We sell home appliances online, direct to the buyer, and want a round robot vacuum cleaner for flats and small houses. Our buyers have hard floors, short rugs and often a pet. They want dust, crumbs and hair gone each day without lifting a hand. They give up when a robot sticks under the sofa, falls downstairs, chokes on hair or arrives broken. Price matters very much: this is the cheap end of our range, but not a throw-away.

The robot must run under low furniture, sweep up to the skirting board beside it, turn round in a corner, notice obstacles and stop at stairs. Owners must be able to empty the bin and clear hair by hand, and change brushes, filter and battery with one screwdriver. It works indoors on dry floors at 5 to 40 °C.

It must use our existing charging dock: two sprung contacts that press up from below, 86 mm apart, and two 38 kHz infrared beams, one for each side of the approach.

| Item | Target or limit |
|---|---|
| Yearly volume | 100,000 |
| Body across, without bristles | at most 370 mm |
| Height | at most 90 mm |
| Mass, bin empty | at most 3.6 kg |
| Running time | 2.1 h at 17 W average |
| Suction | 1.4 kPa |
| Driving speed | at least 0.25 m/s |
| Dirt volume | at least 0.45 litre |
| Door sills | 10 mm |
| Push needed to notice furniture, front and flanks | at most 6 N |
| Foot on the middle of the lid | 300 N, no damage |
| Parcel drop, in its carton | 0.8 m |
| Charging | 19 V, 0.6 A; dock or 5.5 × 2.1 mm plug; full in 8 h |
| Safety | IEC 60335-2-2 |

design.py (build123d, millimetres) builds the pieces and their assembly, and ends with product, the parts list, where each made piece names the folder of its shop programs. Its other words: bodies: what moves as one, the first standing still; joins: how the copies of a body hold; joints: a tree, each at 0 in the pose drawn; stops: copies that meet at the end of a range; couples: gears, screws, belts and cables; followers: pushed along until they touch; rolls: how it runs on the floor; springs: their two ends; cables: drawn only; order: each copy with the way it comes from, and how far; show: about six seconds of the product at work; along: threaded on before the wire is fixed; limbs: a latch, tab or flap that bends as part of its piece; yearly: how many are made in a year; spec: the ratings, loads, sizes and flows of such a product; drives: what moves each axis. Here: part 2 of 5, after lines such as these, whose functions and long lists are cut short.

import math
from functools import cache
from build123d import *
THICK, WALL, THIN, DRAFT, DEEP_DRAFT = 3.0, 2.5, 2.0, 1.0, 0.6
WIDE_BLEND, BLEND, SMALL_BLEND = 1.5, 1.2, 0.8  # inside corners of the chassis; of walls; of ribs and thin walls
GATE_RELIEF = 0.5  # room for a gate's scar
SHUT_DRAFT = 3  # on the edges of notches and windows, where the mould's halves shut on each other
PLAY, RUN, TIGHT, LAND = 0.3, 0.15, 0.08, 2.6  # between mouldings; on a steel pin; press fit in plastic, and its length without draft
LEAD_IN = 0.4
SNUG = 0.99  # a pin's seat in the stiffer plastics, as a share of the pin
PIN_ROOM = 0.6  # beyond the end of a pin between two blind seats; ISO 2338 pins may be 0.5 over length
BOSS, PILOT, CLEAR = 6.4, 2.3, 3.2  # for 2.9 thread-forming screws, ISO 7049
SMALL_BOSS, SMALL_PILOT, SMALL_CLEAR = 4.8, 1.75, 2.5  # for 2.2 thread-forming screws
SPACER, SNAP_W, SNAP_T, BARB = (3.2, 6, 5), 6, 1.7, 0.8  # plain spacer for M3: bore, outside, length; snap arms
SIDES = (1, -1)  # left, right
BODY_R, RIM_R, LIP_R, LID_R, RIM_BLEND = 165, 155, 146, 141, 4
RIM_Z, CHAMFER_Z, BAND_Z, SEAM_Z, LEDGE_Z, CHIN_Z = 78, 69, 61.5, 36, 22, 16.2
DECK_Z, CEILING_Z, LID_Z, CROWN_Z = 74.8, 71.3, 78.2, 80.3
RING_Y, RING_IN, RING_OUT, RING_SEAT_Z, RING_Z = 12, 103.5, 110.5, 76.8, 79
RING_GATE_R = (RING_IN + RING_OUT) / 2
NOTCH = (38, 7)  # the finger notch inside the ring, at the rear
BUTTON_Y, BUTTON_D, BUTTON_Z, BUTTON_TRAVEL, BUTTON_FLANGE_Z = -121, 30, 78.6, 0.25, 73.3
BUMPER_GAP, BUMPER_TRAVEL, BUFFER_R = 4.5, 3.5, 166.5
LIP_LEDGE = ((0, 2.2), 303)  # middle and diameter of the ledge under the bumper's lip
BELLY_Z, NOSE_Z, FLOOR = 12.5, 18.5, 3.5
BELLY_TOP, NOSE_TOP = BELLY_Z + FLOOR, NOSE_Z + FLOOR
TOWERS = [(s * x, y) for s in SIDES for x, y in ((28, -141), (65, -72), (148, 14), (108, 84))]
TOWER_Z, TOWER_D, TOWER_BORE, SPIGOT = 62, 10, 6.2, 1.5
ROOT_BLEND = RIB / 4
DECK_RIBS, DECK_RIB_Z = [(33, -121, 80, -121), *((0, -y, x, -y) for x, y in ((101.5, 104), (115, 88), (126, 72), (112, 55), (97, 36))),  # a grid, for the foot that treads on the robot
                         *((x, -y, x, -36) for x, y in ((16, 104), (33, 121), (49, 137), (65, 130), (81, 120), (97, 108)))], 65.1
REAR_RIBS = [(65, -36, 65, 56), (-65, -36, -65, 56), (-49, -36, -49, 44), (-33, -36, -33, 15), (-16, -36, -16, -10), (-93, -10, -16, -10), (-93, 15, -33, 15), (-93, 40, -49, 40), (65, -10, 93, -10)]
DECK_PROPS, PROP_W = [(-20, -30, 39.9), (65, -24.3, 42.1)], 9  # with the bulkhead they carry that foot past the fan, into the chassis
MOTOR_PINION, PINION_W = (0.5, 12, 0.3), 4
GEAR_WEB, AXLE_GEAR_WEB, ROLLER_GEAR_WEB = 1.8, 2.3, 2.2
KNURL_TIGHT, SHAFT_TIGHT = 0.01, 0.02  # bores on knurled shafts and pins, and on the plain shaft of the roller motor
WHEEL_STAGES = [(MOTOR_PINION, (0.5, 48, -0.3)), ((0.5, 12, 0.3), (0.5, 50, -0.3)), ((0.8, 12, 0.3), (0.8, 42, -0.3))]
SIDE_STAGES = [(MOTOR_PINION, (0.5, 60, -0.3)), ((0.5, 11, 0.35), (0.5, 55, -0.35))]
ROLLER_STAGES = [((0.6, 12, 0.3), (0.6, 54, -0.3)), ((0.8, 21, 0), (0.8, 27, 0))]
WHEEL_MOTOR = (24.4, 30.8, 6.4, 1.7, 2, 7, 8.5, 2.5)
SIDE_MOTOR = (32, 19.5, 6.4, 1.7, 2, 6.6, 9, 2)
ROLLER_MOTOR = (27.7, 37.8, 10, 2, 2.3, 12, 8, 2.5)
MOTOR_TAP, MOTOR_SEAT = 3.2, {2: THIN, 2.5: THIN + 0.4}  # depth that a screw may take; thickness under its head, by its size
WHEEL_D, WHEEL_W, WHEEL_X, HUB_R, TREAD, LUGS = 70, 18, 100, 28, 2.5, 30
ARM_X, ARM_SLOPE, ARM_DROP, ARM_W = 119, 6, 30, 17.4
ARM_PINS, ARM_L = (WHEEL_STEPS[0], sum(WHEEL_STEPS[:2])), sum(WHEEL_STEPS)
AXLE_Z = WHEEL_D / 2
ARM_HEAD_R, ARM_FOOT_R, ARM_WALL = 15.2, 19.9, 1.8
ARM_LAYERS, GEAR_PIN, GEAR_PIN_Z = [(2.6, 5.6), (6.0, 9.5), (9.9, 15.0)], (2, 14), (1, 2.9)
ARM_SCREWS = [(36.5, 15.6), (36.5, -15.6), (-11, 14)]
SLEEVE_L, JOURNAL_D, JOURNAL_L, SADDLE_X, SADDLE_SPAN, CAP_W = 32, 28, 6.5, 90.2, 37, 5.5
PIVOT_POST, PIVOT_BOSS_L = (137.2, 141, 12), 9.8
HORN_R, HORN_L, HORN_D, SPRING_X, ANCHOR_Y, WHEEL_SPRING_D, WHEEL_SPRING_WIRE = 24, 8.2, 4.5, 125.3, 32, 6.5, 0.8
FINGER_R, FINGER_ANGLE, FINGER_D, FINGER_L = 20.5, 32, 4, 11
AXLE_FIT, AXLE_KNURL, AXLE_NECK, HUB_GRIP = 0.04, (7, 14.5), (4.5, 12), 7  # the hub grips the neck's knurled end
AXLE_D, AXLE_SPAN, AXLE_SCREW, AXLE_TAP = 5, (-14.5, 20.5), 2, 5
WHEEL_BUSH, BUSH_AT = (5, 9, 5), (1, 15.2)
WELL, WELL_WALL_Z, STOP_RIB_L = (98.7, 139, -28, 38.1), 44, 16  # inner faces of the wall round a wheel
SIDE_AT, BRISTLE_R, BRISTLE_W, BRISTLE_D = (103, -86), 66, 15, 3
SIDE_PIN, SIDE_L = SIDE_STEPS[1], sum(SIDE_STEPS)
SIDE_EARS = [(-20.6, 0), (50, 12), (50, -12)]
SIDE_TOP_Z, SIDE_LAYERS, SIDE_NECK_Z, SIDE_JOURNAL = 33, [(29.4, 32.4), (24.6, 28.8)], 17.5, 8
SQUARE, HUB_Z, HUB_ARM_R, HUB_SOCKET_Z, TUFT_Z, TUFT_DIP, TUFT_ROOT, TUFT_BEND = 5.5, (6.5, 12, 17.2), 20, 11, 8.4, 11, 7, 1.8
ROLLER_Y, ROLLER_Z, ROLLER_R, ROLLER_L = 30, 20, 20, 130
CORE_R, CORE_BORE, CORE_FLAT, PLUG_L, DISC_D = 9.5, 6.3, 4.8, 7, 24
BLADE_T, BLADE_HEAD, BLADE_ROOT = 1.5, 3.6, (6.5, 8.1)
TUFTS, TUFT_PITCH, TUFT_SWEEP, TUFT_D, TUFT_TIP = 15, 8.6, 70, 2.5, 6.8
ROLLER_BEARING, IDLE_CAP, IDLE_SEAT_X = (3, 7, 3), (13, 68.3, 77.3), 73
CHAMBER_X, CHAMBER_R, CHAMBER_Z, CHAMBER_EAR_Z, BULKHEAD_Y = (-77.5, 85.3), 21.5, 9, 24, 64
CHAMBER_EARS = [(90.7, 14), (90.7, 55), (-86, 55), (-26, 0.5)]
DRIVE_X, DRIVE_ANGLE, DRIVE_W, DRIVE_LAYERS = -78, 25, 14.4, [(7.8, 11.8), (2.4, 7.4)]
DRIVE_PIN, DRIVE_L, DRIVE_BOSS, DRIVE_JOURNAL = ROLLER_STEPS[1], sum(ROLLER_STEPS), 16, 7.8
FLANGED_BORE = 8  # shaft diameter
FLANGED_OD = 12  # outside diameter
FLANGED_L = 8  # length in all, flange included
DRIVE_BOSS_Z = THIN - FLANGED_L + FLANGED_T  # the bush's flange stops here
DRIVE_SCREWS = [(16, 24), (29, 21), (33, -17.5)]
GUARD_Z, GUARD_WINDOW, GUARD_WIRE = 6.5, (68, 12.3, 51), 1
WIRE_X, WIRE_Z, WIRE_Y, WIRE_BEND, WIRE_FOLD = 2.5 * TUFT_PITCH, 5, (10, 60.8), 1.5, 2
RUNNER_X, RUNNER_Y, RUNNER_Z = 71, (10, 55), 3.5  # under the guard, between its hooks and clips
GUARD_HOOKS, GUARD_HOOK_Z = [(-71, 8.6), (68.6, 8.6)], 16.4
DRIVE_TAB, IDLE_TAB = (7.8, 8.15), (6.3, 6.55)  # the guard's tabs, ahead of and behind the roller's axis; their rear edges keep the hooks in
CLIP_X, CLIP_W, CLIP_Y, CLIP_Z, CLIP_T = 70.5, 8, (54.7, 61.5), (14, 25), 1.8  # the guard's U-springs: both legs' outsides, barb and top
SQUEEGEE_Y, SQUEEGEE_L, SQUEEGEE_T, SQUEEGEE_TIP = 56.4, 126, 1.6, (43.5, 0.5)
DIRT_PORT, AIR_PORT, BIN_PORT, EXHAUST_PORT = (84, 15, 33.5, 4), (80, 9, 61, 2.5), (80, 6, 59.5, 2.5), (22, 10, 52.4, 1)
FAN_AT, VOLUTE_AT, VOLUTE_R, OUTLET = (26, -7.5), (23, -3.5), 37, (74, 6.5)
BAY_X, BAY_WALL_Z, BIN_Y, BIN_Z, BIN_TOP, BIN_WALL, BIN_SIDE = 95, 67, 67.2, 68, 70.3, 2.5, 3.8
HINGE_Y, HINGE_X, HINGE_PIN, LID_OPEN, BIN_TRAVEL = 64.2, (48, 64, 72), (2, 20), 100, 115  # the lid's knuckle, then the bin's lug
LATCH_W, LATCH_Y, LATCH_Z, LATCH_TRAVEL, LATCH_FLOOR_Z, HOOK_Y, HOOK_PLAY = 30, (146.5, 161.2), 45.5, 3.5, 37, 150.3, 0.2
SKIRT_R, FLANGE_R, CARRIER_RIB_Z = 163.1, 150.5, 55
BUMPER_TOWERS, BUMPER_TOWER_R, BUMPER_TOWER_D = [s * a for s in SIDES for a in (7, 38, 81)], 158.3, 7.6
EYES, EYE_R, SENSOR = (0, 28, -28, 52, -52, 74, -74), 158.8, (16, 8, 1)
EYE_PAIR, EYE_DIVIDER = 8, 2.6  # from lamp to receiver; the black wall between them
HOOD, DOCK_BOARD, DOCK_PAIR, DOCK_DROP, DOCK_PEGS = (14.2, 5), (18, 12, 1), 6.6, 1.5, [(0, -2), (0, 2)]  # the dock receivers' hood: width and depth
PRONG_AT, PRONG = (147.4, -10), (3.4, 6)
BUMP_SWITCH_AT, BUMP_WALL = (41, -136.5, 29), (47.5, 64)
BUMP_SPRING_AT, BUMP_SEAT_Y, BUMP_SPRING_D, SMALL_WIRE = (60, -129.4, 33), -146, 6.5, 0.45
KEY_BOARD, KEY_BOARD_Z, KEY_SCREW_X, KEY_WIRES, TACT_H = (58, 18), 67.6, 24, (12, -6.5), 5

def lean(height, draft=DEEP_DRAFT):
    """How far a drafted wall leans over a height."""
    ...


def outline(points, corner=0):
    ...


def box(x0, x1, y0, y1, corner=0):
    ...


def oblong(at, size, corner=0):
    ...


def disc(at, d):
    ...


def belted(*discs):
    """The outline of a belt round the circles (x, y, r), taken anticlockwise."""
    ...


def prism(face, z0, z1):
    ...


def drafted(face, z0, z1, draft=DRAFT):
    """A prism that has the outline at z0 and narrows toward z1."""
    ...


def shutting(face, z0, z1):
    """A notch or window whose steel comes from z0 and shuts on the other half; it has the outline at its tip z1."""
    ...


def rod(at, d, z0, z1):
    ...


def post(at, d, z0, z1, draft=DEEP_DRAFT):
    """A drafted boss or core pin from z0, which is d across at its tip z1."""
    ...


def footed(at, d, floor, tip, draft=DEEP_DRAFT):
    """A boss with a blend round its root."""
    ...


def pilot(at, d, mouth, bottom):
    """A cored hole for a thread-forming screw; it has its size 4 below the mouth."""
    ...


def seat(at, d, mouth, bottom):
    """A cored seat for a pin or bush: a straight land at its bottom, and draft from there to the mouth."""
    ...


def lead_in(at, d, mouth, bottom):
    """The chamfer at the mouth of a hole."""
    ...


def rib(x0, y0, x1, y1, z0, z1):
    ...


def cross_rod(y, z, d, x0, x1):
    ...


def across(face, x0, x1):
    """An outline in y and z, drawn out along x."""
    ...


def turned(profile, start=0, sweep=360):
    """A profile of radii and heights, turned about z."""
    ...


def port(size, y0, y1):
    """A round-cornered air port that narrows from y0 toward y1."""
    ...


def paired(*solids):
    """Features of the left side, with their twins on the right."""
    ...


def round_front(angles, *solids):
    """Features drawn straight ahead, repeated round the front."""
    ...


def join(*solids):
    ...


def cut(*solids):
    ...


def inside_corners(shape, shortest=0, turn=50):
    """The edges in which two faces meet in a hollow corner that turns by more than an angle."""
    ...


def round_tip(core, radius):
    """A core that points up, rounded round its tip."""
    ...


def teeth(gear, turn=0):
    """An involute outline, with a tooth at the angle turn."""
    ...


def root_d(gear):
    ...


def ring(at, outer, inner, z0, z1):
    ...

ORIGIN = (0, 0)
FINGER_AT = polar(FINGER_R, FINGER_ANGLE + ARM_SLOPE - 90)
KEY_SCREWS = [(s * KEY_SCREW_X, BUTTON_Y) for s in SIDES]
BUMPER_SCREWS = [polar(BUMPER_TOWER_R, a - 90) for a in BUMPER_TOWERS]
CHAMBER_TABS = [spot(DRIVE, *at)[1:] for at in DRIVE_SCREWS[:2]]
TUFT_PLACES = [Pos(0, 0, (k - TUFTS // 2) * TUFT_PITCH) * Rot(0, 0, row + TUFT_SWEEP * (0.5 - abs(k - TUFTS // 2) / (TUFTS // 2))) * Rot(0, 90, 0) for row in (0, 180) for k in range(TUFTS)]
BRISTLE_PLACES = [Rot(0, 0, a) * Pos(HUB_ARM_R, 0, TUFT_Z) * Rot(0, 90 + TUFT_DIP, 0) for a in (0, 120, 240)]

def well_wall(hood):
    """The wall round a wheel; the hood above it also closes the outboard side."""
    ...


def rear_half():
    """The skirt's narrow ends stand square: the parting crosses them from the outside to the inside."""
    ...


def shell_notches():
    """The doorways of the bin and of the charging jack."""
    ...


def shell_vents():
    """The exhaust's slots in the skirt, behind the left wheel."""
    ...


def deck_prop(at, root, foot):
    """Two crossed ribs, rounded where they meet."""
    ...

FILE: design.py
@cache
def make_top_shell():
    groove, under, chamfer_inside = LID_R + PLAY, CEILING_Z + 1, [(BODY_R - 2.9, CHAMFER_Z - 1.3), (RIM_R - 1, DECK_Z)]
    with BuildPart() as shell:
        with BuildSketch(Plane.XZ):
            Polygon((0, DECK_Z), (groove, DECK_Z), (groove, RIM_Z), (RIM_R, RIM_Z), (BODY_R, CHAMFER_Z), (BODY_R + lean(CHAMFER_Z - SEAM_Z), SEAM_Z), (BODY_R - 2.4, SEAM_Z),
                    *chamfer_inside, (groove + THICK, DECK_Z), (groove + THICK, CEILING_Z), (0, CEILING_Z), align=None)
            fillet([v for v in vertices() if (v.X, v.Y) in ((RIM_R, RIM_Z), (BODY_R, CHAMFER_Z))], RIM_BLEND)
            fillet([vertices().sort_by_distance(corner)[0] for corner in chamfer_inside], WIDE_BLEND)
        revolve(axis=Axis.Z)
        add(rear_half(), mode=Mode.INTERSECT)
        # The ledge on which the bumper's lip slides
        add(prism(disc(*LIP_LEDGE), CEILING_Z, DECK_Z) & prism(box(-200, 200, -200, 1.2), 0, RIM_Z))
        # Stiffening ribs, the arms' upper stops and the wheels' hoods, blended along their roots
        join(turned([(LID_R + 4, under), (LID_R + 6.4, under), (LID_R + 6.2, TOWER_Z + 2), (LID_R + 4.2, TOWER_Z + 2)], 185, 170),
             *paired(*(rib(*ends, under, DECK_RIB_Z) for ends in DECK_RIBS)), *(rib(*ends, under, DECK_RIB_Z) for ends in REAR_RIBS),
             *paired(drafted(box(ARM_X, ARM_X + 2.8, -STOP_RIB_L / 2, STOP_RIB_L / 2), under, AXLE_Z + ARM_FOOT_R + 0.1, DEEP_DRAFT), drafted(well_wall(True), DECK_Z, WELL_WALL_Z + PLAY, DEEP_DRAFT)))
        fillet(inside_corners(shell.part, THIN).filter_by(lambda edge: abs(edge.center().Z - CEILING_Z) < 0.01), ROOT_BLEND)
        # Bosses, props, the bin's catch and the sprue's stub
        join(*(post(at, BOSS, DECK_Z + 0.5, TOWER_Z) if math.hypot(*at) > LIP_R else footed(at, BOSS, CEILING_Z, TOWER_Z) for at in TOWERS),
             *(post(at, SMALL_BOSS, under, KEY_BOARD_Z) for at in KEY_SCREWS), *(deck_prop((x, y), under, foot) for x, y, foot in DECK_PROPS),
             prism(box(-LATCH_W / 2, LATCH_W / 2, HOOK_Y + HOOK_PLAY, HOOK_Y + HOOK_PLAY + WALL), CEILING_Z, DECK_Z + 0.5), rod(ORIGIN, 4, DECK_Z, RIM_Z))
        # A ledge under the button's flange takes a hard push
        cut(rod((0, BUTTON_Y), BUTTON_D + 5, BUTTON_FLANGE_Z - 2 * BUTTON_TRAVEL, DECK_Z), rod((0, BUTTON_Y), BUTTON_D + 1, CEILING_Z, DECK_Z))
        cut(*shell_notches(), *shell_vents(), *(pilot(at, PILOT, TOWER_Z, DECK_Z - 1.5) for at in TOWERS),
            *(pilot(at, SMALL_PILOT, KEY_BOARD_Z, DECK_Z - 1.2) for at in KEY_SCREWS))
    return shell.part


@cache
def make_lid():
    dome = RING_IN - 3
    with BuildPart() as lid:
        Cylinder(LID_R, LID_Z - DECK_Z, align=(Align.CENTER, Align.CENTER, Align.MIN))
        chamfer(lid.edges().group_by(Axis.Z)[-1], 0.5)
        # A low dome inside the ring, hollow beneath
        for radius, foot, crown, mode in ((RING_IN - 0.1, LID_Z, CROWN_Z, Mode.ADD), (dome, DECK_Z, CROWN_Z - LID_Z + DECK_Z, Mode.SUBTRACT)):
            with BuildSketch(Plane.XZ.offset(-RING_Y)):
                with BuildLine():
                    TangentArc((0, crown - DECK_Z), (radius, foot - DECK_Z), tangent=(1, 0))
                    Polyline((radius, foot - DECK_Z), (0, foot - DECK_Z), (0, crown - DECK_Z))
                make_face()
            revolve(axis=Axis((0, RING_Y, 0), (0, 0, 1)), mode=mode)
        cut(ring((0, RING_Y), 2 * RING_OUT + 0.2, 2 * RING_IN - 0.2, RING_SEAT_Z - DECK_Z, CROWN_Z), rod((0, BUTTON_Y), BUTTON_D + 1, 0, CROWN_Z))
        # Pockets for the sprues' scars of the top shell and the ring
        cut(rod(ORIGIN, 6, 0, LID_Z + GATE_RELIEF - DECK_Z), rod((0, RING_Y - RING_GATE_R), 5.5, RING_SEAT_Z - GATE_RELIEF - DECK_Z, LID_Z - DECK_Z))
        # The finger notch, a lens between two arcs
        with BuildSketch(Plane.XY.offset(RING_SEAT_Z - DECK_Z)):
            with BuildLine():
                ends = [(s * NOTCH[0] / 2, RING_Y + math.sqrt((RING_IN + 0.5) ** 2 - (NOTCH[0] / 2) ** 2)) for s in SIDES]
                for middle in (RING_IN + 0.5, RING_IN - NOTCH[1]):
                    ThreePointArc(ends[0], (0, RING_Y + middle), ends[1])
            make_face()
        extrude(amount=CROWN_Z - RING_SEAT_Z, mode=Mode.SUBTRACT)
    return lid.part


def make_trim_ring():
    flush, top = LID_Z - RING_SEAT_Z, RING_Z - RING_SEAT_Z
    with BuildPart() as trim:
        with BuildSketch(Plane.XZ):
            Polygon((RING_IN, 0), (RING_OUT, 0), (RING_OUT, flush), (RING_OUT - 1.5, top), (RING_IN + 1.5, top), (RING_IN, flush), align=None)
        revolve(axis=Axis.Z)
    return trim.part


def make_button():
    """It stands on the tactile switch; its flange lies under the lid with play, so that the switch is never held down."""
    r, foot = BUTTON_D / 2, KEY_BOARD_Z + TACT_H
    with BuildPart() as button:
        with BuildSketch(Plane.XZ):
            with BuildLine():
                TangentArc((0, BUTTON_Z + 0.5 - foot), (r - 0.5, BUTTON_Z - foot), tangent=(1, 0))
                Polyline(*[(x, z - foot) for x, z in ((r - 0.5, BUTTON_Z), (r, BUTTON_Z - 0.5), (r + 0.1, DECK_Z - PLAY), (r + 2.2, DECK_Z - PLAY), (r + 2.2, BUTTON_FLANGE_Z), (r - 1.5, BUTTON_FLANGE_Z),
                                                      (r - 1.6, BUTTON_Z - 1.7), (1.7, BUTTON_Z - 1.3), (1.6, foot), (0, foot), (0, BUTTON_Z + 0.5))])
            make_face()
        revolve(axis=Axis.Z)
        cut(drafted(box(r + 2.2 - GATE_RELIEF, r + 4, -r, r), DECK_Z, BUTTON_FLANGE_Z).moved(Pos(0, 0, -foot)))  # a flat for the gate
    return button.part


# ==== Bumper

def front_half(z0, z1):
    """Ends the bumper short of the shell, with draft from z0."""
    return drafted(box(-200, 200, -200, -BUMPER_GAP), z0, z1, DEEP_DRAFT)


def skirt_r(z):
    return SKIRT_R - lean(z - LEDGE_Z)


@cache
def make_bumper_shell():
    lip = DECK_Z + 0.2
    with BuildPart() as shell:
        with BuildSketch(Plane.XZ):
            Polygon((LIP_R, RIM_Z), (RIM_R, RIM_Z), (BODY_R, CHAMFER_Z), (BODY_R + 0.1, BAND_Z), (BODY_R - 2.1, BAND_Z), (BODY_R - 2.2, CHAMFER_Z - 1), (RIM_R - 0.7, lip), (LIP_R, lip), align=None)
            fillet([v for v in vertices() if (v.X, v.Y) in ((RIM_R, RIM_Z), (BODY_R, CHAMFER_Z))], RIM_BLEND)
        revolve(axis=Axis.Z)
        add(front_half(BAND_Z, RIM_Z + 1), mode=Mode.INTERSECT)
        # A rib inside the skirt that keeps the sensor boards down, and the screw bosses on it
        add(turned([(158.1, CHAMFER_Z + 4.5), (160.4, CHAMFER_Z + 2.5), (160.1, CARRIER_RIB_Z), (158.4, CARRIER_RIB_Z)], 180, 180)
            & drafted(box(-200, 200, -200, -11), RIM_Z, CARRIER_RIB_Z))
        fillet(inside_corners(shell.part, 100, 35), SMALL_BLEND)
        join(*(post(at, SMALL_BOSS - 0.4, CHAMFER_Z + 5.5, CARRIER_RIB_Z) & turned([(0, 0), (BODY_R, 0), (BODY_R, CHAMFER_Z - 1), (RIM_R, RIM_Z - 1), (0, RIM_Z - 1)]) for at in BUMPER_SCREWS))
        cut(*(pilot(at, SMALL_PILOT, CARRIER_RIB_Z, CARRIER_RIB_Z + 9) for at in BUMPER_SCREWS))
    return shell.part


def carrier_passes():
    """Windows in the chin, through which the mould reaches the underside of the springs' pegs."""
    x, _, z = BUMP_SPRING_AT
    return paired(shutting(box(x - 1.2, x + 1.2, BUMP_SEAT_Y - 0.3, BUMP_SEAT_Y + 2.6), CHIN_Z, z - 2.5))


@cache
def make_bumper_carrier():
    flange, top, root = NOSE_Z - 0.2, BAND_Z + 1.5, CHIN_Z + 1.3
    half, board_z = SENSOR[0] / 2, CARRIER_RIB_Z - SENSOR[1] - 0.1
    with BuildPart() as carrier:
        with BuildSketch(Plane.XZ):
            Polygon((FLANGE_R, CHIN_Z), (BUFFER_R - 4.7, CHIN_Z), (BUFFER_R - 0.2, LEDGE_Z - 1.5), (BUFFER_R - 0.2, LEDGE_Z), (SKIRT_R, LEDGE_Z), (skirt_r(top), top),
                    (SKIRT_R - 2.2, top), (SKIRT_R - 2.65, LEDGE_Z - 1.5), (SKIRT_R - 4.4, flange), (FLANGE_R, flange), align=None)
        revolve(axis=Axis.Z)
        add(front_half(LEDGE_Z - 3, top + 1) + prism(box(-200, 200, -200, -BUMPER_GAP), 0, LEDGE_Z - 3), mode=Mode.INTERSECT)
        # Screw towers, slots and dividers for the sensor boards, the walls that press the switches and seat the springs, and prongs
        inside = turned([(0, root), (SKIRT_R - 2, root), (SKIRT_R - 1, LEDGE_Z - 2), (SKIRT_R - 1.2, top), (0, top)])
        (x, y), (spring_x, _, spring_z), (inner, outer) = PRONG_AT, BUMP_SPRING_AT, BUMP_WALL
        standing = [*(post(at, BUMPER_TOWER_D, root, CARRIER_RIB_Z) for at in BUMPER_SCREWS),
                    *round_front(EYES, *paired(drafted(box(half - 1, half + 2, -SKIRT_R - 1, 1.6 - EYE_R), root, CARRIER_RIB_Z - 0.2, DEEP_DRAFT))),
                    *round_front(EYES, drafted(box(-EYE_DIVIDER, EYE_DIVIDER, -SKIRT_R - 1, 0.2 - EYE_R - SENSOR[2]), root, CARRIER_RIB_Z - 0.2, DEEP_DRAFT)),
                    *paired(drafted(box(inner, outer, -SKIRT_R, BUMP_SEAT_Y), root, spring_z + 4, DEEP_DRAFT))]
        join(*(feature & inside for feature in standing),
             *paired(prism(box(x - 3, FLANGE_R + 2, y - 5.5, y + 5.4), CHIN_Z, flange), prism(oblong(PRONG_AT, PRONG, PRONG[0] / 2 - 0.01), flange, NOSE_TOP - 0.2),
                     drafted(box(spring_x - 1.1, spring_x + 1.1, BUMP_SEAT_Y - 1, BUMP_SEAT_Y + 2.4), spring_z - 2.5, spring_z + 2.5)))
        cut(*(post(at, 4.7, CHIN_Z - 1, CARRIER_RIB_Z - THIN) for at in BUMPER_SCREWS), *(rod(at, SMALL_CLEAR, CARRIER_RIB_Z - 3, CARRIER_RIB_Z) for at in BUMPER_SCREWS), *carrier_passes(),
            *paired(drafted(outline([(inner + THIN, -152.7), (inner + 10, -149.9), (inner + 10, BUMP_SEAT_Y - THIN), (inner + THIN, BUMP_SEAT_Y - THIN)]), spring_z + 4, LEDGE_Z - 1, DEEP_DRAFT)))
        for angle in EYES:  # the middle slot is deeper, for the dock receivers' hood
            foot = board_z - SENSOR[1] * (angle == 0)
            cut(*round_front([angle], drafted(box(-half - 0.25, half + 0.25, -EYE_R - SENSOR[2] - 0.25, 0.2 - EYE_R), CARRIER_RIB_Z, foot, DEEP_DRAFT),
                             *paired(drafted(box(EYE_DIVIDER / 2, half - 1.3, -BODY_R, -EYE_R), top, foot - 1, DEEP_DRAFT))))
    return carrier.part


def make_dock_hood():
    """Two tunnels beside a septum, so that one receiver sees the dock to the left and one to the right."""
    (width, depth), (_, height, flange) = HOOD, SENSOR
    with BuildPart() as hood:
        join(prism(oblong(ORIGIN, SENSOR[:2]), 0, flange), drafted(oblong(ORIGIN, (width, height)), 0, -depth, DEEP_DRAFT), *(rod(at, 1.2, -depth - DOCK_BOARD[2], -depth) for at in DOCK_PEGS))
        cut(*paired(drafted(box(0.6, width / 2 - 1.1, 1.2 - height / 2, height / 2 - 1.2), flange, -depth, DEEP_DRAFT),
                    prism(oblong((DOCK_PAIR / 2, 0), (4, height)), -depth, 0.6 - depth)))  # room for the receivers' leads
    return hood.part


def make_sensor_window():
    with BuildPart() as window:
        with BuildSketch(Plane.XZ):
            Polygon(*[(skirt_r(z) + t, z) for t, z in ((0, SEAM_Z), (THIN, SEAM_Z), (THIN, BAND_Z), (0, BAND_Z))], align=None)
        revolve(axis=Axis.Z)
        add(prism(box(-200, 200, -200, -BUMPER_GAP), SEAM_Z, BAND_Z), mode=Mode.INTERSECT)  # square ends, which the parting crosses
    return window.part


def make_buffer_strip():
    foot = LEDGE_Z + 0.6
    with BuildPart() as strip:
        with BuildSketch(Plane.XZ):
            Polygon((skirt_r(foot), foot), (BUFFER_R, foot), (BUFFER_R - 0.1, SEAM_Z), (skirt_r(SEAM_Z), SEAM_Z), align=None)
            fillet(vertices().sort_by(Axis.X)[-2:], 1.2)
        revolve(axis=Axis.Z)
        add(prism(box(-200, 200, -200, -BUMPER_GAP - 0.2), 0, BAND_Z), mode=Mode.INTERSECT)
    return strip.part


# ==== Gears

def pinion(gear, bore):
    """While it is pressed on, the shaft's rear end is backed, so the motor's bearings take no force."""
    with BuildPart() as part:
        extrude(teeth(gear), PINION_W)
        Hole(bore / 2)
    return part.part


def make_motor_pinion():
    return pinion(MOTOR_PINION, WHEEL_MOTOR[4] - KNURL_TIGHT)


def make_roller_pinion():
    return pinion(ROLLER_STAGES[0][0], ROLLER_MOTOR[4] - SHAFT_TIGHT)


def cluster(stages, k, layers, pin):
    """The wheel of one stage with the pinion of the next; it is driven from -x and drives toward +x."""
    wheel, small = stages[k][1], stages[k + 1][0]
    width, length = layers[k][1] - layers[k][0], max(*layers[k], *layers[k + 1]) - min(*layers[k], *layers[k + 1])
    with BuildPart() as gear:
        extrude(teeth(wheel, 180 + 180 / wheel[1]), width)
        add(prism(teeth(small), width, length))
        cut(rod(ORIGIN, pin + RUN, 0, length), ring(ORIGIN, root_d(wheel) - 3.4, pin + 4, 0, width - GEAR_WEB))
        if root_d(small) > 12:  # a large pinion is cored out
            cut(turned([(pin / 2 + 1.5, length), (root_d(small) / 2 - 1.8, length), (root_d(small) / 2 - 1.9, width), (pin / 2 + 1.6, width)]))
    return gear.part


def make_first_gear():
    return cluster(WHEEL_STAGES, 0, ARM_LAYERS, 2)


def make_second_gear():
    return cluster(WHEEL_STAGES, 1, ARM_LAYERS, 2)


def make_side_cluster():
    return cluster(SIDE_STAGES, 0, SIDE_LAYERS, 2)


def make_roller_cluster():
    return cluster(ROLLER_STAGES, 0, DRIVE_LAYERS, 3)


def make_axle_gear():
    gear, (z0, z1) = WHEEL_STAGES[2][1], ARM_LAYERS[2]
    with BuildPart() as part:
        add(prism(teeth(gear, 180 + 180 / gear[1]), z0, z1))
        cut(ring(ORIGIN, root_d(gear) - 4.4, AXLE_D + 4.4, z0 + AXLE_GEAR_WEB, z1))
        add(post(ORIGIN, AXLE_D + 4, z0, BUSH_AT[0] + WHEEL_BUSH[2] + 0.2))
        cut(rod(ORIGIN, AXLE_D - TIGHT, 0, z1), post(ORIGIN, AXLE_D - TIGHT, z1 - 9, z1 - 7.8, 10))  # bore and lead-in
    return part.part


def make_side_gear():
    """Output gear, journal and square in one."""
    gear, (z0, z1) = SIDE_STAGES[1][1], SIDE_LAYERS[1]
    with BuildPart() as part:
        add(prism(teeth(gear, 180 / gear[1]), z0, z1))
        join(post(ORIGIN, SIDE_JOURNAL - 0.25, z0, SIDE_NECK_Z - 0.3), drafted(oblong(ORIGIN, (SQUARE, SQUARE), 0.6), SIDE_NECK_Z - 0.3, HUB_SOCKET_Z, DEEP_DRAFT))
        cut(ring(ORIGIN, root_d(gear) - 3.4, SIDE_JOURNAL, z0 + THIN, z1), post(ORIGIN, 3.6, z1, SIDE_NECK_Z + 1), rod(ORIGIN, SMALL_PILOT, HUB_SOCKET_Z, z1))
    return part.part


def make_roller_gear():
    """Output gear, journal and square in one."""
    gear, (z0, z1), end = ROLLER_STAGES[1][1], DRIVE_LAYERS[1], THIN - FLANGED_L - 0.3
    with BuildPart() as part:
        add(prism(teeth(gear, 180 / gear[1]), z0, z1))
        join(rod(ORIGIN, DRIVE_JOURNAL, end + 1, z0), drafted(disc(ORIGIN, DRIVE_JOURNAL), end + 1, end, 5),
             drafted(oblong(ORIGIN, (SQUARE, SQUARE), 0.6), end, end - 5.2, DEEP_DRAFT))
        cut(ring(ORIGIN, root_d(gear) - 5.6, FLANGED_BORE, z0 + ROLLER_GEAR_WEB, z1), post(ORIGIN, 2.6, z1, end - 3.4))
    return part.part


# ==== Wheel modules

def arm_outline(inset=0):
    return belted((0, 0, ARM_HEAD_R - inset), (ARM_L, 0, ARM_FOOT_R - inset))


def motor_holes(motor, at, z0, z1):
    return [rod(at, motor[2] + 0.1, z0, z1), *(rod((at[0], at[1] + s * motor[6]), motor[7] + PLAY, z0, z1) for s in SIDES)]

def motor_seats(motor, at):
    """Raised seats that keep the screws short of the motor's windings."""
    return [rod((at[0], at[1] + s * motor[6]), 5, THIN, MOTOR_SEAT[motor[7]]) for s in SIDES]


def arm_plate(side):
    """The inner half of the swing arm, with the motor's sleeve, the spring's horn and the lift finger."""
    axle, collar = (ARM_L, 0), JOURNAL_L - SLEEVE_L
    with BuildPart() as plate:
        join(*(prism(face, 0, THIN) for face in (arm_outline(), belted((0, 8, 10), (0, HORN_R, 4.5)), belted((6, -7, 5), (*FINGER_AT, 3.2)), belted((-6, 8, 6), (*ARM_SCREWS[2], 3)))))
        join(post(ORIGIN, JOURNAL_D + 1.2, 0, collar, DRAFT), post(axle, WHEEL_BUSH[1] + 4, THIN, BUSH_AT[0] + WHEEL_BUSH[2] - 0.2))
        fillet(inside_corners(plate.part, 20), SMALL_BLEND)
        join(post(ORIGIN, JOURNAL_D - 0.2, collar, -SLEEVE_L, DRAFT), post(FINGER_AT, FINGER_D - 0.2, 0, -FINGER_L), post((0, HORN_R), HORN_D, THIN, HORN_L),
             rod((ARM_PINS[0], 0), 5, THIN, ARM_LAYERS[0][0] - 0.2), post((ARM_PINS[1], 0), 4.8, THIN, ARM_LAYERS[1][0] - 0.2), *motor_seats(WHEEL_MOTOR, ORIGIN))
        # Webs from the sleeve to the finger and to the horn
        join(drafted(belted((FINGER_AT[0] / 2, FINGER_AT[1] / 2, 1.1), (*FINGER_AT, 1.1)), 0, -FINGER_L / 2), drafted(box(-1, 1, HORN_R / 2, HORN_R - 1.5), 0, -4))
        # A spigot at each end guides the case before the pins enter
        for u, r, start in ((0, ARM_HEAD_R - ARM_WALL - RUN, 105), (ARM_L, ARM_FOOT_R - ARM_WALL - RUN, -75)):
            add(turned([(r - 1.3, THIN), (r, THIN), (r - 0.05, THIN + 2), (r - 0.05 - LEAD_IN, THIN + 3), (r - 1.25, THIN + 3)], start, 150).moved(Pos(u, 0)))
        cut(*(lead_in((u, 0), GEAR_PIN[0] + 0.05, layer[0] - 0.2, 0) for u, layer in zip(ARM_PINS, ARM_LAYERS)), lead_in(axle, WHEEL_BUSH[1], BUSH_AT[0] + WHEEL_BUSH[2] - 0.2, 0))
        cut(round_tip(post(ORIGIN, WHEEL_MOTOR[0] + 0.2, -SLEEVE_L, 0), SMALL_BLEND), *motor_holes(WHEEL_MOTOR, ORIGIN, 0, THICK), rod(axle, AXLE_D + 0.6, 0, THIN), seat(axle, WHEEL_BUSH[1] - TIGHT, ARM_LAYERS[1][0], BUSH_AT[0]),
            *(seat((u, 0), 2.05, ARM_LAYERS[1][0], z - room) for u, z, room in zip(ARM_PINS, GEAR_PIN_Z, (0, PIN_ROOM))), *(rod(at, SMALL_CLEAR, 0, THIN) for at in ARM_SCREWS), pilot((0, HORN_R), SMALL_PILOT, HORN_L, 0))
        if side < 0:
            mirror(about=Plane.XZ, mode=Mode.REPLACE)
    return plate.part


def arm_case(side):
    """The outer half of the swing arm, which covers the gears. Their pins are pressed into it to a set height."""
    axle, floor, pivot = (ARM_L, 0), ARM_W - THIN, PIVOT_POST[0] - ARM_X
    with BuildPart() as case:
        add(drafted(arm_outline(), THIN, ARM_W))
        join(post(ARM_SCREWS[2], SMALL_BOSS, THIN, floor - 2), drafted(belted((*ARM_SCREWS[2], 1.6), (-8, 10.2, 2)), THIN, floor - 2, DEEP_DRAFT))
        cut(drafted(arm_outline(ARM_WALL), THIN, floor))
        fillet(inside_corners(case.part, 20), ARM_WALL / 2)
        join(*(post(at, SMALL_BOSS - 0.3, floor + 0.5, THIN) for at in ARM_SCREWS[:2]), post((ARM_PINS[0], 0), 4.8, floor, ARM_LAYERS[1][1] + 0.2), rod((ARM_PINS[1], 0), 5, ARM_LAYERS[2][1] + 0.2, ARM_W + 0.5),
             post(axle, WHEEL_BUSH[1] + 4, floor, BUSH_AT[1] + WHEEL_BUSH[2] + 1.2), post(ORIGIN, BOSS, floor, pivot - PIVOT_BOSS_L), rod(ORIGIN, 8, ARM_W, pivot))
        cut(seat(axle, WHEEL_BUSH[1] - TIGHT, BUSH_AT[1], BUSH_AT[1] + WHEEL_BUSH[2]), rod(axle, AXLE_D + 0.6, floor, ARM_W + 6),
            *(rod((u, 0), SNUG * GEAR_PIN[0], THIN, z + GEAR_PIN[1] + room) for u, z, room in zip(ARM_PINS, GEAR_PIN_Z, (PIN_ROOM, 0))), pilot(ORIGIN, PILOT, pivot, pivot - PIVOT_BOSS_L + 1.1),
            *(pilot(at, SMALL_PILOT, THIN, floor - d) for at, d in zip(ARM_SCREWS, (0.5, 0.5, 3.2))),
            *(lead_in((u, 0), GEAR_PIN[0] - 0.2, layer[1] + 0.2, ARM_W) for u, layer in zip(ARM_PINS, ARM_LAYERS[1:])), lead_in(axle, WHEEL_BUSH[1], floor, ARM_W))
        if side < 0:
            mirror(about=Plane.XZ, mode=Mode.REPLACE)
    return case.part


def make_left_arm_plate():
    return arm_plate(1)


def make_right_arm_plate():
    return arm_plate(-1)


def make_left_arm_case():
    return arm_case(1)


def make_right_arm_case():
    return arm_case(-1)


def make_pivot_cap():
    r, reach = (JOURNAL_D + PLAY) / 2, SADDLE_SPAN / 2
    with BuildPart() as cap:
        add(cross_rod(0, 0, 2 * r + 3.2, -CAP_W, CAP_W))
        add(drafted(oblong(ORIGIN, (CAP_W, 2 * SADDLE_SPAN)), 0, r + 4, DEEP_DRAFT), mode=Mode.INTERSECT)
        add(prism(oblong(ORIGIN, (CAP_W, 2 * reach + 7), 2), 0, WALL))
        cut(cross_rod(0, 0, 2 * r, -CAP_W, CAP_W), *(rod((0, s * reach), CLEAR, 0, WALL) for s in SIDES))
    return cap.part


def make_axle():
    """Knurled under its gear, and on its neck, which passes the bush and is pressed into the wheel."""
    (start, end), (neck, length) = AXLE_SPAN, AXLE_NECK
    with BuildPart() as axle:
        join(rod(ORIGIN, AXLE_D - AXLE_FIT, start + length, end), rod(ORIGIN, neck, start, start + length))
        rims = axle.edges().filter_by(GeomType.CIRCLE).group_by(Axis.Z)
        chamfer(rims[0] + rims[-1], 0.3)
        cut(rod(ORIGIN, AXLE_SCREW, start, start + AXLE_TAP), rod(ORIGIN, 1.6, start, start + AXLE_TAP + 2))
    return axle.part


def spoke():
    return drafted(box(4, HUB_R + 0.9, -1.1, 1.1), 1.2, WHEEL_W - 4)


def make_wheel_hub():
    """A dish, closed toward the inboard side; the tyre is moulded over its rim and keyed by six ribs."""
    end = AXLE_SPAN[0] + ARM_X - WHEEL_X
    step = end + AXLE_NECK[1] - 0.2
    with BuildPart() as hub:
        with BuildSketch(Plane.XZ):
            Polygon((0, 0), (HUB_R + 1.2, 0), (HUB_R + 1.2, 1.2), (HUB_R, 1.2), (HUB_R - 0.2, WHEEL_W), (HUB_R - 2.5, WHEEL_W), (HUB_R - 2.7, 2.8), (4.9, 2.8), (4.7, WHEEL_W + 0.6), (0, WHEEL_W + 0.6), align=None)
        revolve(axis=Axis.Z)
        with PolarLocations(0, 6):
            add(spoke())
        fillet(inside_corners(hub.part, 2.5).filter_by(lambda edge: math.hypot(*tuple(edge @ 0.5)[:2]) < HUB_R - 1), BLEND)
        cut(rod(ORIGIN, SNUG * AXLE_NECK[0], end, step), post(ORIGIN, SNUG * AXLE_NECK[0], step, end + HUB_GRIP, 3), post(ORIGIN, AXLE_D - AXLE_FIT, WHEEL_W + 0.6, step), lead_in(ORIGIN, AXLE_D, WHEEL_W + 0.6, 0),
            post(ORIGIN, 4.8, 0, end - THIN, DRAFT), post(ORIGIN, AXLE_SCREW + PLAY, end, end - THIN, DRAFT))
    return hub.part


def make_tyre():
    """Its grooves run straight across, so that a sill's edge sinks in and a lug stands on the sill."""
    r = WHEEL_D / 2
    with BuildPart() as tyre:
        with BuildSketch(Plane.XZ):
            Polygon((HUB_R + 1.2, 0), (r - 0.8, 0), (r, 2), (r, WHEEL_W - 2), (r - 0.8, WHEEL_W), (HUB_R - 0.2, WHEEL_W), (HUB_R, 1.2), (HUB_R + 1.2, 1.2), align=None)
        revolve(axis=Axis.Z)
        with PolarLocations(0, LUGS, 180 / LUGS):  # the wheel is drawn standing on a lug
            cut(prism(outline([(r - TREAD, -1.5), (r + 0.5, -2.1), (r + 0.5, 2.1), (r - TREAD, 1.5)]), 0, WHEEL_W))
        with PolarLocations(0, 6):
            cut(spoke())
    return tyre.part


# ==== Side brushes

def side_outline(inset=0):
    """A belt round the two gears and the motor's screws."""
    return belted((0, 0, 16.4 - inset), (SIDE_PIN, 0, 17.8 - inset)), belted((SIDE_PIN, 0, 17.8 - inset), (SIDE_L, 0, 13.6 - inset))


def side_ears(z0, z1):
    return [prism(belted((*at, 3.7), (near, at[1] / 2, 5.5)), z0, z1) for at, near in zip(SIDE_EARS, (-11, SIDE_L + 6, SIDE_L + 6))]


def make_side_case():
    floor = NOSE_TOP + THIN
    with BuildPart() as case:
        join(*(drafted(face, SIDE_TOP_Z, NOSE_TOP) for face in side_outline()), *side_ears(SIDE_TOP_Z - WALL, SIDE_TOP_Z))
        cut(*(drafted(face, SIDE_TOP_Z, floor) for face in side_outline(1.7)))
        fillet(inside_corners(case.part).filter_by_position(Axis.Z, floor - 0.1, floor + 0.1), SMALL_BLEND)
        join(post(ORIGIN, SIDE_JOURNAL + 2 * THIN - 0.1, floor + 0.4, SIDE_NECK_Z), rod((SIDE_PIN, 0), 4.2, floor, floor + 0.4))
        cut(post(ORIGIN, SIDE_JOURNAL - 0.05, floor + 0.5, SIDE_NECK_Z), rod((SIDE_PIN, 0), 2 * SNUG, NOSE_TOP, SIDE_TOP_Z), lead_in((SIDE_PIN, 0), 1.8, floor + 0.4, 0),
            *(rod(at, CLEAR, NOSE_TOP, SIDE_TOP_Z) for at in SIDE_EARS))
    return case.part


def make_side_cover():
    top = SIDE_TOP_Z + THIN
    with BuildPart() as cover:
        join(*(prism(face, SIDE_TOP_Z, top) for face in side_outline()), *side_ears(SIDE_TOP_Z, top), rod((SIDE_PIN, 0), 5, SIDE_LAYERS[0][1] + 0.2, top), rod((SIDE_PIN, 0), 3.6, top, top + PIN_ROOM),
             post((-2.9, 0), 2, SIDE_TOP_Z, SIDE_LAYERS[1][1] + 0.2))  # the pip keeps the output gear down
        cut(*motor_holes(SIDE_MOTOR, (SIDE_L, 0), SIDE_TOP_Z, top), rod((SIDE_PIN, 0), 2.05, NOSE_TOP, top - 1 + PIN_ROOM), lead_in((SIDE_PIN, 0), 2.05, SIDE_LAYERS[0][1] + 0.2, top),
            *(rod(at, CLEAR, SIDE_TOP_Z, top) for at in SIDE_EARS))
    return cover.part


def brush_hub_blank():
    low, shoulder, top = HUB_Z
    with BuildPart() as hub:
        join(post(ORIGIN, 19, shoulder, low, 10), post(ORIGIN, 12, shoulder, top, DRAFT))
        with PolarLocations(0, 3):
            add(drafted(outline([(4, -5), (HUB_ARM_R, -3.2), (HUB_ARM_R, 3.2), (4, 5)]), shoulder, low - 0.5))
        cut(drafted(oblong(ORIGIN, (SQUARE + 0.1, SQUARE + 0.1), 0.5), top, HUB_SOCKET_Z, DEEP_DRAFT), rod(ORIGIN, 5, 0, HUB_SOCKET_Z - 2.2), rod(ORIGIN, SMALL_CLEAR, 0, top))
    return hub.part


def make_brush_hub():
    with BuildPart() as hub:
        add(brush_hub_blank())
        cut(*(rod(ORIGIN, BRISTLE_D, -TUFT_ROOT, 2).moved(place) for place in BRISTLE_PLACES))
    return hub.part


def make_side_bristles():
    """A bundle of nylon bristles that fans out, as the floor bends it up."""
    length = BRISTLE_R - HUB_ARM_R
    with BuildPart() as bundle:
        with BuildSketch(Plane.XY.offset(0.6)):
            Circle((BRISTLE_D + TIGHT) / 2)
        with BuildSketch(Plane.XY.offset(length)):
            with Locations((-TUFT_BEND, 0)):
                Ellipse(1.3, BRISTLE_W / 2)
        loft()
        add(rod(ORIGIN, BRISTLE_D + TIGHT, 0.1 - TUFT_ROOT, 0.6))
        cut(*(across(outline([(y * 0.5, length * 0.42), (y + 0.3, length + 1), (y - 0.3, length + 1)]), -4, 4) for y in (-4.5, -1.5, 1.5, 4.5)))
    return bundle.part


# ==== Roller, chamber and drive

def chamber_section(r, rear):
    """The trough round the roller, from its mouth over the top to the rear."""
    top = ROLLER_Z + r
    shoulder = CHAMBER_EAR_Z if r > CHAMBER_R + 1 else ROLLER_Z + 1
    front = ROLLER_Y - math.sqrt(r * r - (shoulder - ROLLER_Z) ** 2)
    mouth = front + lean(shoulder) * (1 if r > CHAMBER_R + 1 else -1)
    with BuildSketch() as section:
        with BuildLine():
            RadiusArc((front, shoulder), (ROLLER_Y, top), r)
            Polyline((ROLLER_Y, top), (rear, top), (rear, 0), (mouth, 0), (front, shoulder))
        make_face()
    return section.face()


def chamber_ports():
    return [port(DIRT_PORT, BULKHEAD_Y + 8, ROLLER_Y + 14), port(AIR_PORT, BULKHEAD_Y + 8, BULKHEAD_Y - 4)]


def guard_windows():
    """Two in the front wall for the guard's hooks, two in the rear wall for its clips."""
    return [*(prism(oblong((x, y - 2), (SNAP_W + 1, 6)), GUARD_HOOK_Z, GUARD_HOOK_Z + 4.1) for x, y in GUARD_HOOKS),
            *paired(prism(oblong((CLIP_X, CLIP_Y[1] + 2), (CLIP_W + 1, 6)), CLIP_Z[0], CLIP_Z[0] + 4.1))]


@cache
def make_chamber():
    (x0, x1), roof, ears = CHAMBER_X, ROLLER_Z + CHAMBER_R, CHAMBER_EAR_Z
    inner_y, cap_d = ROLLER_Y + CHAMBER_R + 0.5, IDLE_CAP[0] + 0.1
    with BuildPart() as chamber:
        add(across(chamber_section(CHAMBER_R + WALL, BULKHEAD_Y + 1), x0 - 1, x1 + 1))
        tab = across(belted((*CHAMBER_TABS[1], 3.6), (CHAMBER_TABS[1][0] - 1, 30, 3), (CHAMBER_TABS[0][0] + 6, 36, 4), (*CHAMBER_TABS[0], 4.5)), x0 - 1, x0 + 4)
        add(tab & drafted(box(x0 - 2, x0 + 2.9, 0, 60), ears, BIN_Z, DEEP_DRAFT))
        plan = box(x0, x1, 0, BULKHEAD_Y)
        add(drafted(plan, ears, BIN_Z, DEEP_DRAFT) + drafted(plan, ears, CHAMBER_Z, DEEP_DRAFT), mode=Mode.INTERSECT)
        # The bulkhead in front of the bin, the ears and the seats of the drive
        join(drafted(box(0.6 - BAY_X, BAY_X - 0.6, BULKHEAD_Y - 3, BULKHEAD_Y), ears, CEILING_Z - 0.1, DEEP_DRAFT),
             *(prism(belted((x, y, 3.7), (min(max(x, x0 + 1), x1 - 1), max(y, 8) + 0.01, 4)), ears, ears + WALL) for x, y in CHAMBER_EARS),
             *(cross_rod(*at, 6, DRIVE_X, x0 + 1) for at in CHAMBER_TABS))
        # The trough, and the pocket behind it that the dirt's throat crosses
        cut(across(chamber_section(CHAMBER_R, inner_y + 1), x0, x1) & drafted(box(x0 + THIN, x1 - THIN, 0, inner_y + 0.3), CHAMBER_Z, roof + 1, DEEP_DRAFT),
            drafted(box(x0 + THIN, x1 - THIN, inner_y + THIN + 0.2, BULKHEAD_Y - THIN - 0.3), CHAMBER_Z, roof, DEEP_DRAFT)
            - drafted(box(-DIRT_PORT[0] / 2 - WALL, DIRT_PORT[0] / 2 + WALL, 0, 100), roof + 1, DIRT_PORT[2] - DIRT_PORT[1] / 2 - THIN, DEEP_DRAFT))
        add(drafted(box(IDLE_SEAT_X, IDLE_SEAT_X + WALL, 0, 100), roof + 1, CHAMBER_Z, DEEP_DRAFT) & across(chamber_section(CHAMBER_R + 1, inner_y + 1), x0, x1))
        fillet(inside_corners(chamber.part, 6).filter_by(lambda edge: edge.center().Y < BULKHEAD_Y - 1 and (edge.length > 25 or x0 + 1 < edge.center().X < x1 - 1 and edge.length > 9)), SMALL_BLEND)
        for d, a, b in ((cap_d, IDLE_SEAT_X - 1, IDLE_SEAT_X + 4), (DRIVE_BOSS + PLAY, x0 - 1, x0 + 4)):
            cut(cross_rod(ROLLER_Y, ROLLER_Z, d, a, b), across(outline([(ROLLER_Y + s * (d / 2 + lean(ROLLER_Z - z, DRAFT)), z) for s, z in ((-1, 0), (1, 0), (1, ROLLER_Z), (-1, ROLLER_Z))]), a, b))
        cut(*chamber_ports(), *guard_windows(), *paired(prism(oblong((CLIP_X, CLIP_Y[1] + 2), (CLIP_W + 1, 6)), CHAMBER_Z, CLIP_Z[0] - WALL)),  # notches for a fingernail
            *(rod(at, CLEAR, ears, ears + WALL) for at in CHAMBER_EARS), *(cross_rod(*at, SMALL_CLEAR, DRIVE_X, x0 + 4) for at in CHAMBER_TABS),
            *paired(drafted(box(HINGE_X[0] - 2, HINGE_X[2] + 2, BULKHEAD_Y - 5, BULKHEAD_Y + 2), CEILING_Z, BIN_Z - 4)))  # room for the bin's hinges
    return chamber.part


def drive_outline(inset=0):
    return belted((0, 0, 14 - inset), (DRIVE_PIN, 0, 19.2 - inset)), belted((DRIVE_PIN, 0, 19.2 - inset), (DRIVE_L, 0, 13.2 - inset))


def drive_lobes():
    return [belted((*at, 2.9), ((at[0] + DRIVE_PIN) / 2, at[1] / 2, 6)) for at in DRIVE_SCREWS]


def make_drive_plate():
    with BuildPart() as plate:
        join(*(prism(face, 0, THIN) for face in (*drive_outline(), *drive_lobes())), post(ORIGIN, DRIVE_BOSS - 0.15, 0, DRIVE_BOSS_Z), rod((DRIVE_PIN, 0), 6, THIN, THIN + 0.2),
             *motor_seats(ROLLER_MOTOR, (DRIVE_L, 0)))
        cut(rod(ORIGIN, FLANGED_OD - TIGHT / 2, DRIVE_BOSS_Z, THIN), rod((DRIVE_PIN, 0), 3 * SNUG, 0, DRIVE_W), *motor_holes(ROLLER_MOTOR, (DRIVE_L, 0), 0, THICK),
            *(rod(at, SMALL_CLEAR, 0, THIN) for at in DRIVE_SCREWS), lead_in((DRIVE_PIN, 0), 2.8, THIN + 0.2, 0), lead_in(ORIGIN, FLANGED_OD - 0.1, DRIVE_BOSS_Z, THIN))
    return plate.part


def make_drive_case():
    floor = DRIVE_W - THIN
    with BuildPart() as case:
        join(*(drafted(face, THIN, DRIVE_W) for face in drive_outline()), *(prism(face, THIN, 2 * THIN) for face in drive_lobes()), *(post(at, SMALL_BOSS, THIN, floor - 1) for at in DRIVE_SCREWS))
        cut(*(drafted(face, THIN, floor) for face in drive_outline(1.7)))
        fillet(inside_corners(case.part).filter_by_position(Axis.Z, floor - 0.1, floor + 0.1), SMALL_BLEND)
        join(rod((DRIVE_PIN, 0), 6, DRIVE_LAYERS[0][1] + 0.2, DRIVE_W + 0.7), post((-3, 0), 2.4, floor, DRIVE_LAYERS[1][1] + 0.2))  # the pip keeps the output gear in its bush
        cut(rod((DRIVE_PIN, 0), 3.05, THIN, DRIVE_W - 0.3), lead_in((DRIVE_PIN, 0), 3.05, DRIVE_LAYERS[0][1] + 0.2, DRIVE_W), *(pilot(at, SMALL_PILOT, THIN, floor - 1) for at in DRIVE_SCREWS))
    return case.part


def core_bore(grow=0):
    with BuildSketch() as bore:
        Circle(CORE_BORE + grow)
        Rectangle(2 * CORE_R, 2 * (CORE_FLAT + grow), mode=Mode.INTERSECT)
    return bore.face()


def core_section():
    """A tube with a T-slot for each blade."""
    with BuildSketch() as section:
        Circle(CORE_R)
        add(core_bore(), mode=Mode.SUBTRACT)
        with PolarLocations(sum(BLADE_ROOT) / 2, 2, 90):
            Rectangle(BLADE_ROOT[1] - BLADE_ROOT[0] + 0.2, BLADE_HEAD + 0.2, mode=Mode.SUBTRACT)
            Rectangle(CORE_R, BLADE_T + 0.2, align=(Align.MIN, Align.CENTER), mode=Mode.SUBTRACT)
    return section.face()


def make_roller_core():
    with BuildPart() as core:
        extrude(core_section(), ROLLER_L / 2, both=True)
        cut(*(rod(ORIGIN, TUFT_D, CORE_FLAT - 0.5, CORE_R + 1).moved(place) for place in TUFT_PLACES))
    return core.part


def make_roller_tuft():
    with BuildPart() as tuft:
        with BuildSketch(Plane.XZ):
            Polygon((0, CORE_BORE + 0.2), (TUFT_D / 2 + 0.02, CORE_BORE + 0.2), (TUFT_D / 2 + 0.02, CORE_R), (TUFT_TIP / 2, ROLLER_R - 0.3), (0, ROLLER_R - 0.3), align=None)
        revolve(axis=Axis.Z)
    return tuft.part


def make_roller_blade():
    """Notched where it passes the guard's wires."""
    with BuildPart() as blade:
        join(prism(box(-ROLLER_L / 2 + 0.1, ROLLER_L / 2 - 0.1, *BLADE_ROOT), -BLADE_HEAD / 2, BLADE_HEAD / 2), prism(box(-ROLLER_L / 2 + 0.1, ROLLER_L / 2 - 0.1, BLADE_ROOT[1], ROLLER_R), -BLADE_T / 2, BLADE_T / 2))
        cut(*paired(prism(box(WIRE_X - 1.4, WIRE_X + 1.4, ROLLER_Z - WIRE_Z - 2, ROLLER_R), -BLADE_T, BLADE_T)))
    return blade.part


def make_drive_plug():
    """Hair guard and square socket."""
    with BuildPart() as plug:
        join(prism(core_bore(TIGHT / 2), -PLUG_L, 0), rod(ORIGIN, DISC_D, 0, THIN), post(ORIGIN, 11, THIN, 6, DRAFT))
        cut(drafted(oblong(ORIGIN, (SQUARE + 0.35, SQUARE + 0.35), 0.5), 6, 1), post(ORIGIN, 6.4, -PLUG_L, -1, DRAFT))
        fillet(inside_corners(plug.part, 15), THIN / 2)
    return plug.part


def make_idle_plug():
    """Hair guard and the pin's stepped seat; its nose bears on the inner ring."""
    nose = IDLE_SEAT_X - ROLLER_BEARING[2] / 2 - ROLLER_L / 2
    with BuildPart() as plug:
        join(prism(core_bore(TIGHT / 2), -PLUG_L, 0), rod(ORIGIN, DISC_D, 0, THIN), post(ORIGIN, 5.6, THIN, nose - 0.6, DRAFT), rod(ORIGIN, 4.3, THIN, nose))
        cut(rod(ORIGIN, 3 - TIGHT, nose + ROLLER_BEARING[2] - 14, nose), rod(ORIGIN, 2, -PLUG_L, nose), *(post((s * 3.9, 0), 2.2, -PLUG_L, 0) for s in SIDES))
    return plug.part


def make_idle_cap():
    """Its end is open, so that a mandrel presses the inner ring onto the pin and the balls take no force."""
    d, start, end = IDLE_CAP
    shoulder = IDLE_SEAT_X + ROLLER_BEARING[2] / 2 - start
    with BuildPart() as cap:
        add(post(ORIGIN, d - 0.2, 0, end - start))
        cut(rod(ORIGIN, ROLLER_BEARING[1] - TIGHT, shoulder - ROLLER_BEARING[2], shoulder), rod(ORIGIN, ROLLER_BEARING[1] + 0.6, 0, shoulder - ROLLER_BEARING[2]), rod(ORIGIN, 5.6, 0, shoulder + 0.8),
            rod(ORIGIN, 4.6, 0, end - start))
    return cap.part


def snap_width():
    """Narrows a hook and its window alike, toward the barb."""
    return shutting(oblong(ORIGIN, (SNAP_W - 1.2, 20)), GUARD_Z, GUARD_HOOK_Z + 4)


def snap_arm(z0, z1):
    """A spring arm from z0 whose barb points to +y and catches at z1."""
    way = 1 if z1 > z0 else -1
    side = [(0, z0), (0, z1), (BARB, z1), (BARB, z1 + way * 0.6), (-0.2, z1 + way * 3.2), (0.2 - SNAP_T, z1 + way * 3.2), (-SNAP_T, z0)]
    return across(outline(side), -SNAP_W, SNAP_W) & snap_width()


def snap_pass(z0, z1, reach=4.5):
    """The window through which the mould reaches a barb."""
    return shutting(box(-SNAP_W, SNAP_W, -1, BARB + reach), z0, z1) & drafted(box(-SNAP_W, SNAP_W, -0.15, 2 * reach), z0, z1, DEEP_DRAFT) & snap_width()


GUARD_HOOK_PLACES = [Pos(*at) * Rot(0, 0, 180) for at in GUARD_HOOKS]


def clip_width():
    """Narrows a clip away from the guard's top face."""
    plan = oblong((CLIP_X, CLIP_Y[1]), (CLIP_W, 30))
    return drafted(plan, CHAMBER_Z, CLIP_Z[1] + 1, SHUT_DRAFT) + prism(plan, GUARD_Z, CHAMBER_Z)


def guard_clip():
    """A U-spring whose free leg carries the barb; a fingernail draws its end forward."""
    (root, free), (catch, top), t = CLIP_Y, CLIP_Z, CLIP_T
    side = [(root, CHAMBER_Z), (root + t + 0.1, CHAMBER_Z), (root + t + PLAY, top - t), (free - t - 0.2, top - t), (free - t, GUARD_Z), (free - 0.1, GUARD_Z), (free, catch),
            (free + BARB, catch), (free + BARB, catch + 0.6), (free - 0.1, catch + 3.4), (free - 0.2, top), (root + 0.25, top)]
    return across(outline(side), 0, BAY_X) & clip_width()


def guard_runner():
    """It slides over door sills and holds up the tail; both its ends are ramps."""
    (front, rear), ramp = RUNNER_Y, GUARD_Z - RUNNER_Z
    side = [(front, GUARD_Z + 1), (front, GUARD_Z), (front + ramp, RUNNER_Z), (rear - ramp, RUNNER_Z), (rear, GUARD_Z), (rear, GUARD_Z + 1)]
    return across(outline(side), 0, BAY_X) & drafted(box(RUNNER_X - THIN / 2, RUNNER_X + THIN / 2, 0, BULKHEAD_Y), CHAMBER_Z, 0)


def make_guard():
    (x0, x1), (half, front, rear), top = CHAMBER_X, GUARD_WINDOW, CHAMBER_Z
    with BuildPart() as guard:
        add(across(outline([(4, top), (4, top - 1), (8, GUARD_Z), (BULKHEAD_Y + 1.5, GUARD_Z), (BULKHEAD_Y + 1.5, top)]), x0 + 0.1, x1))
        # It closes the drive boss's notch, cradles the idle cap and keeps it from sliding off the square
        join(drafted(box(x0 + 0.2, x0 + 2.2, ROLLER_Y - DRIVE_TAB[0], ROLLER_Y + DRIVE_TAB[1]), top, ROLLER_Z - DRIVE_BOSS / 2 - 0.1),
             drafted(box(IDLE_SEAT_X, IDLE_SEAT_X + WALL, ROLLER_Y - IDLE_TAB[0], ROLLER_Y + IDLE_TAB[1]), top, ROLLER_Z - IDLE_CAP[0] / 2 + 0.05),
             drafted(box(IDLE_CAP[2] + 0.05, IDLE_CAP[2] + WALL, ROLLER_Y - 6, ROLLER_Y + 6), top, ROLLER_Z + 2),
             *(snap_arm(top, GUARD_HOOK_Z).moved(place) for place in GUARD_HOOK_PLACES))
        cut(prism(box(-half, half, front, rear, 2), GUARD_Z, top), prism(oblong((0, SQUEEGEE_Y), (SQUEEGEE_L + 0.2, SQUEEGEE_T - 0.2)), GUARD_Z, top),
            *(snap_pass(GUARD_Z, GUARD_HOOK_Z).moved(place) for place in GUARD_HOOK_PLACES), *(rod((s * WIRE_X, y), GUARD_WIRE + 0.15, GUARD_Z, top) for s in SIDES for y in WIRE_Y),
            *paired(prism(box(CLIP_X - CLIP_W / 2 - 1.1, CLIP_X + CLIP_W / 2 + 1.1, CLIP_Y[0] + CLIP_T + 0.1, BULKHEAD_Y + 2), GUARD_Z, top)))
        join(*paired(guard_clip(), guard_runner()))
    return guard.part


def make_guard_wire(folded=True):
    """A staple whose ends pass through the guard and are folded over it."""
    span, leg, tight = WIRE_Y[1] - WIRE_Y[0], CHAMBER_Z - WIRE_Z + GUARD_WIRE / 2, 0.6 * GUARD_WIRE
    half = [(WIRE_FOLD, leg), (0, leg), (0, 0)] if folded else [(0, leg + WIRE_FOLD - tight * (2 - math.pi / 2)), (0, 0)]
    bends = [tight, WIRE_BEND] if folded else [WIRE_BEND]
    with BuildPart() as wire:
        with BuildLine(Plane.YZ) as path:
            FilletPolyline(*half, *((span - y, z) for y, z in half[::-1]), radius=bends + bends[::-1])
        with BuildSketch(Plane(path.wire() @ 0, z_dir=path.wire() % 0)):
            Circle(GUARD_WIRE / 2)
        sweep(path=path.wire())
    return wire.part


def make_squeegee():
    """Drawn on its back: y runs downward and z rearward. Its head sits on top of the guard's slot; its lip is a ramp from the floor up to the window's rear edge."""
    y, t, top, (tip_y, tip_z), edge = SQUEEGEE_Y, SQUEEGEE_T / 2, CHAMBER_Z, SQUEEGEE_TIP, GUARD_WINDOW[2]
    under = GUARD_Z - SQUEEGEE_T
    side = [(tip_y, tip_z + 0.4), (tip_y + 0.5, tip_z), (tip_y + 1.6, tip_z), (edge + 1, under), (y + t, under), (y + t, top), (y + t + 1, top), (y + t + 1, top + 1.5),
            (y - t - 1, top + 1.5), (y - t - 1, top), (y - t, top), (y - t, GUARD_Z), (edge - 0.2, GUARD_Z)]
    with BuildPart() as lip:
        add(across(outline([(-v, u) for u, v in side]), -SQUEEGEE_L / 2, SQUEEGEE_L / 2))
        cut(*paired(prism(box(WIRE_X - 0.8, WIRE_X + 0.8, -WIRE_Z - 0.8, 0), 0, BULKHEAD_Y)))  # for the guard's wires
    return lip.part


# ==== Fan and duct

def volute_outline(inset=0, past=0):
    """A round chamber off the impeller's axis, and its outlet."""
    return disc(VOLUTE_AT, 2 * (VOLUTE_R - inset)), box(VOLUTE_AT[0], OUTLET[0] + past, OUTLET[1] + inset, VOLUTE_AT[1] + VOLUTE_R - 0.5 - inset)


def ear(at, r, toward):
    share = 8 / math.dist(at, toward)
    return belted((*at, r), (at[0] + (toward[0] - at[0]) * share, at[1] + (toward[1] - at[1]) * share, r + 0.2))
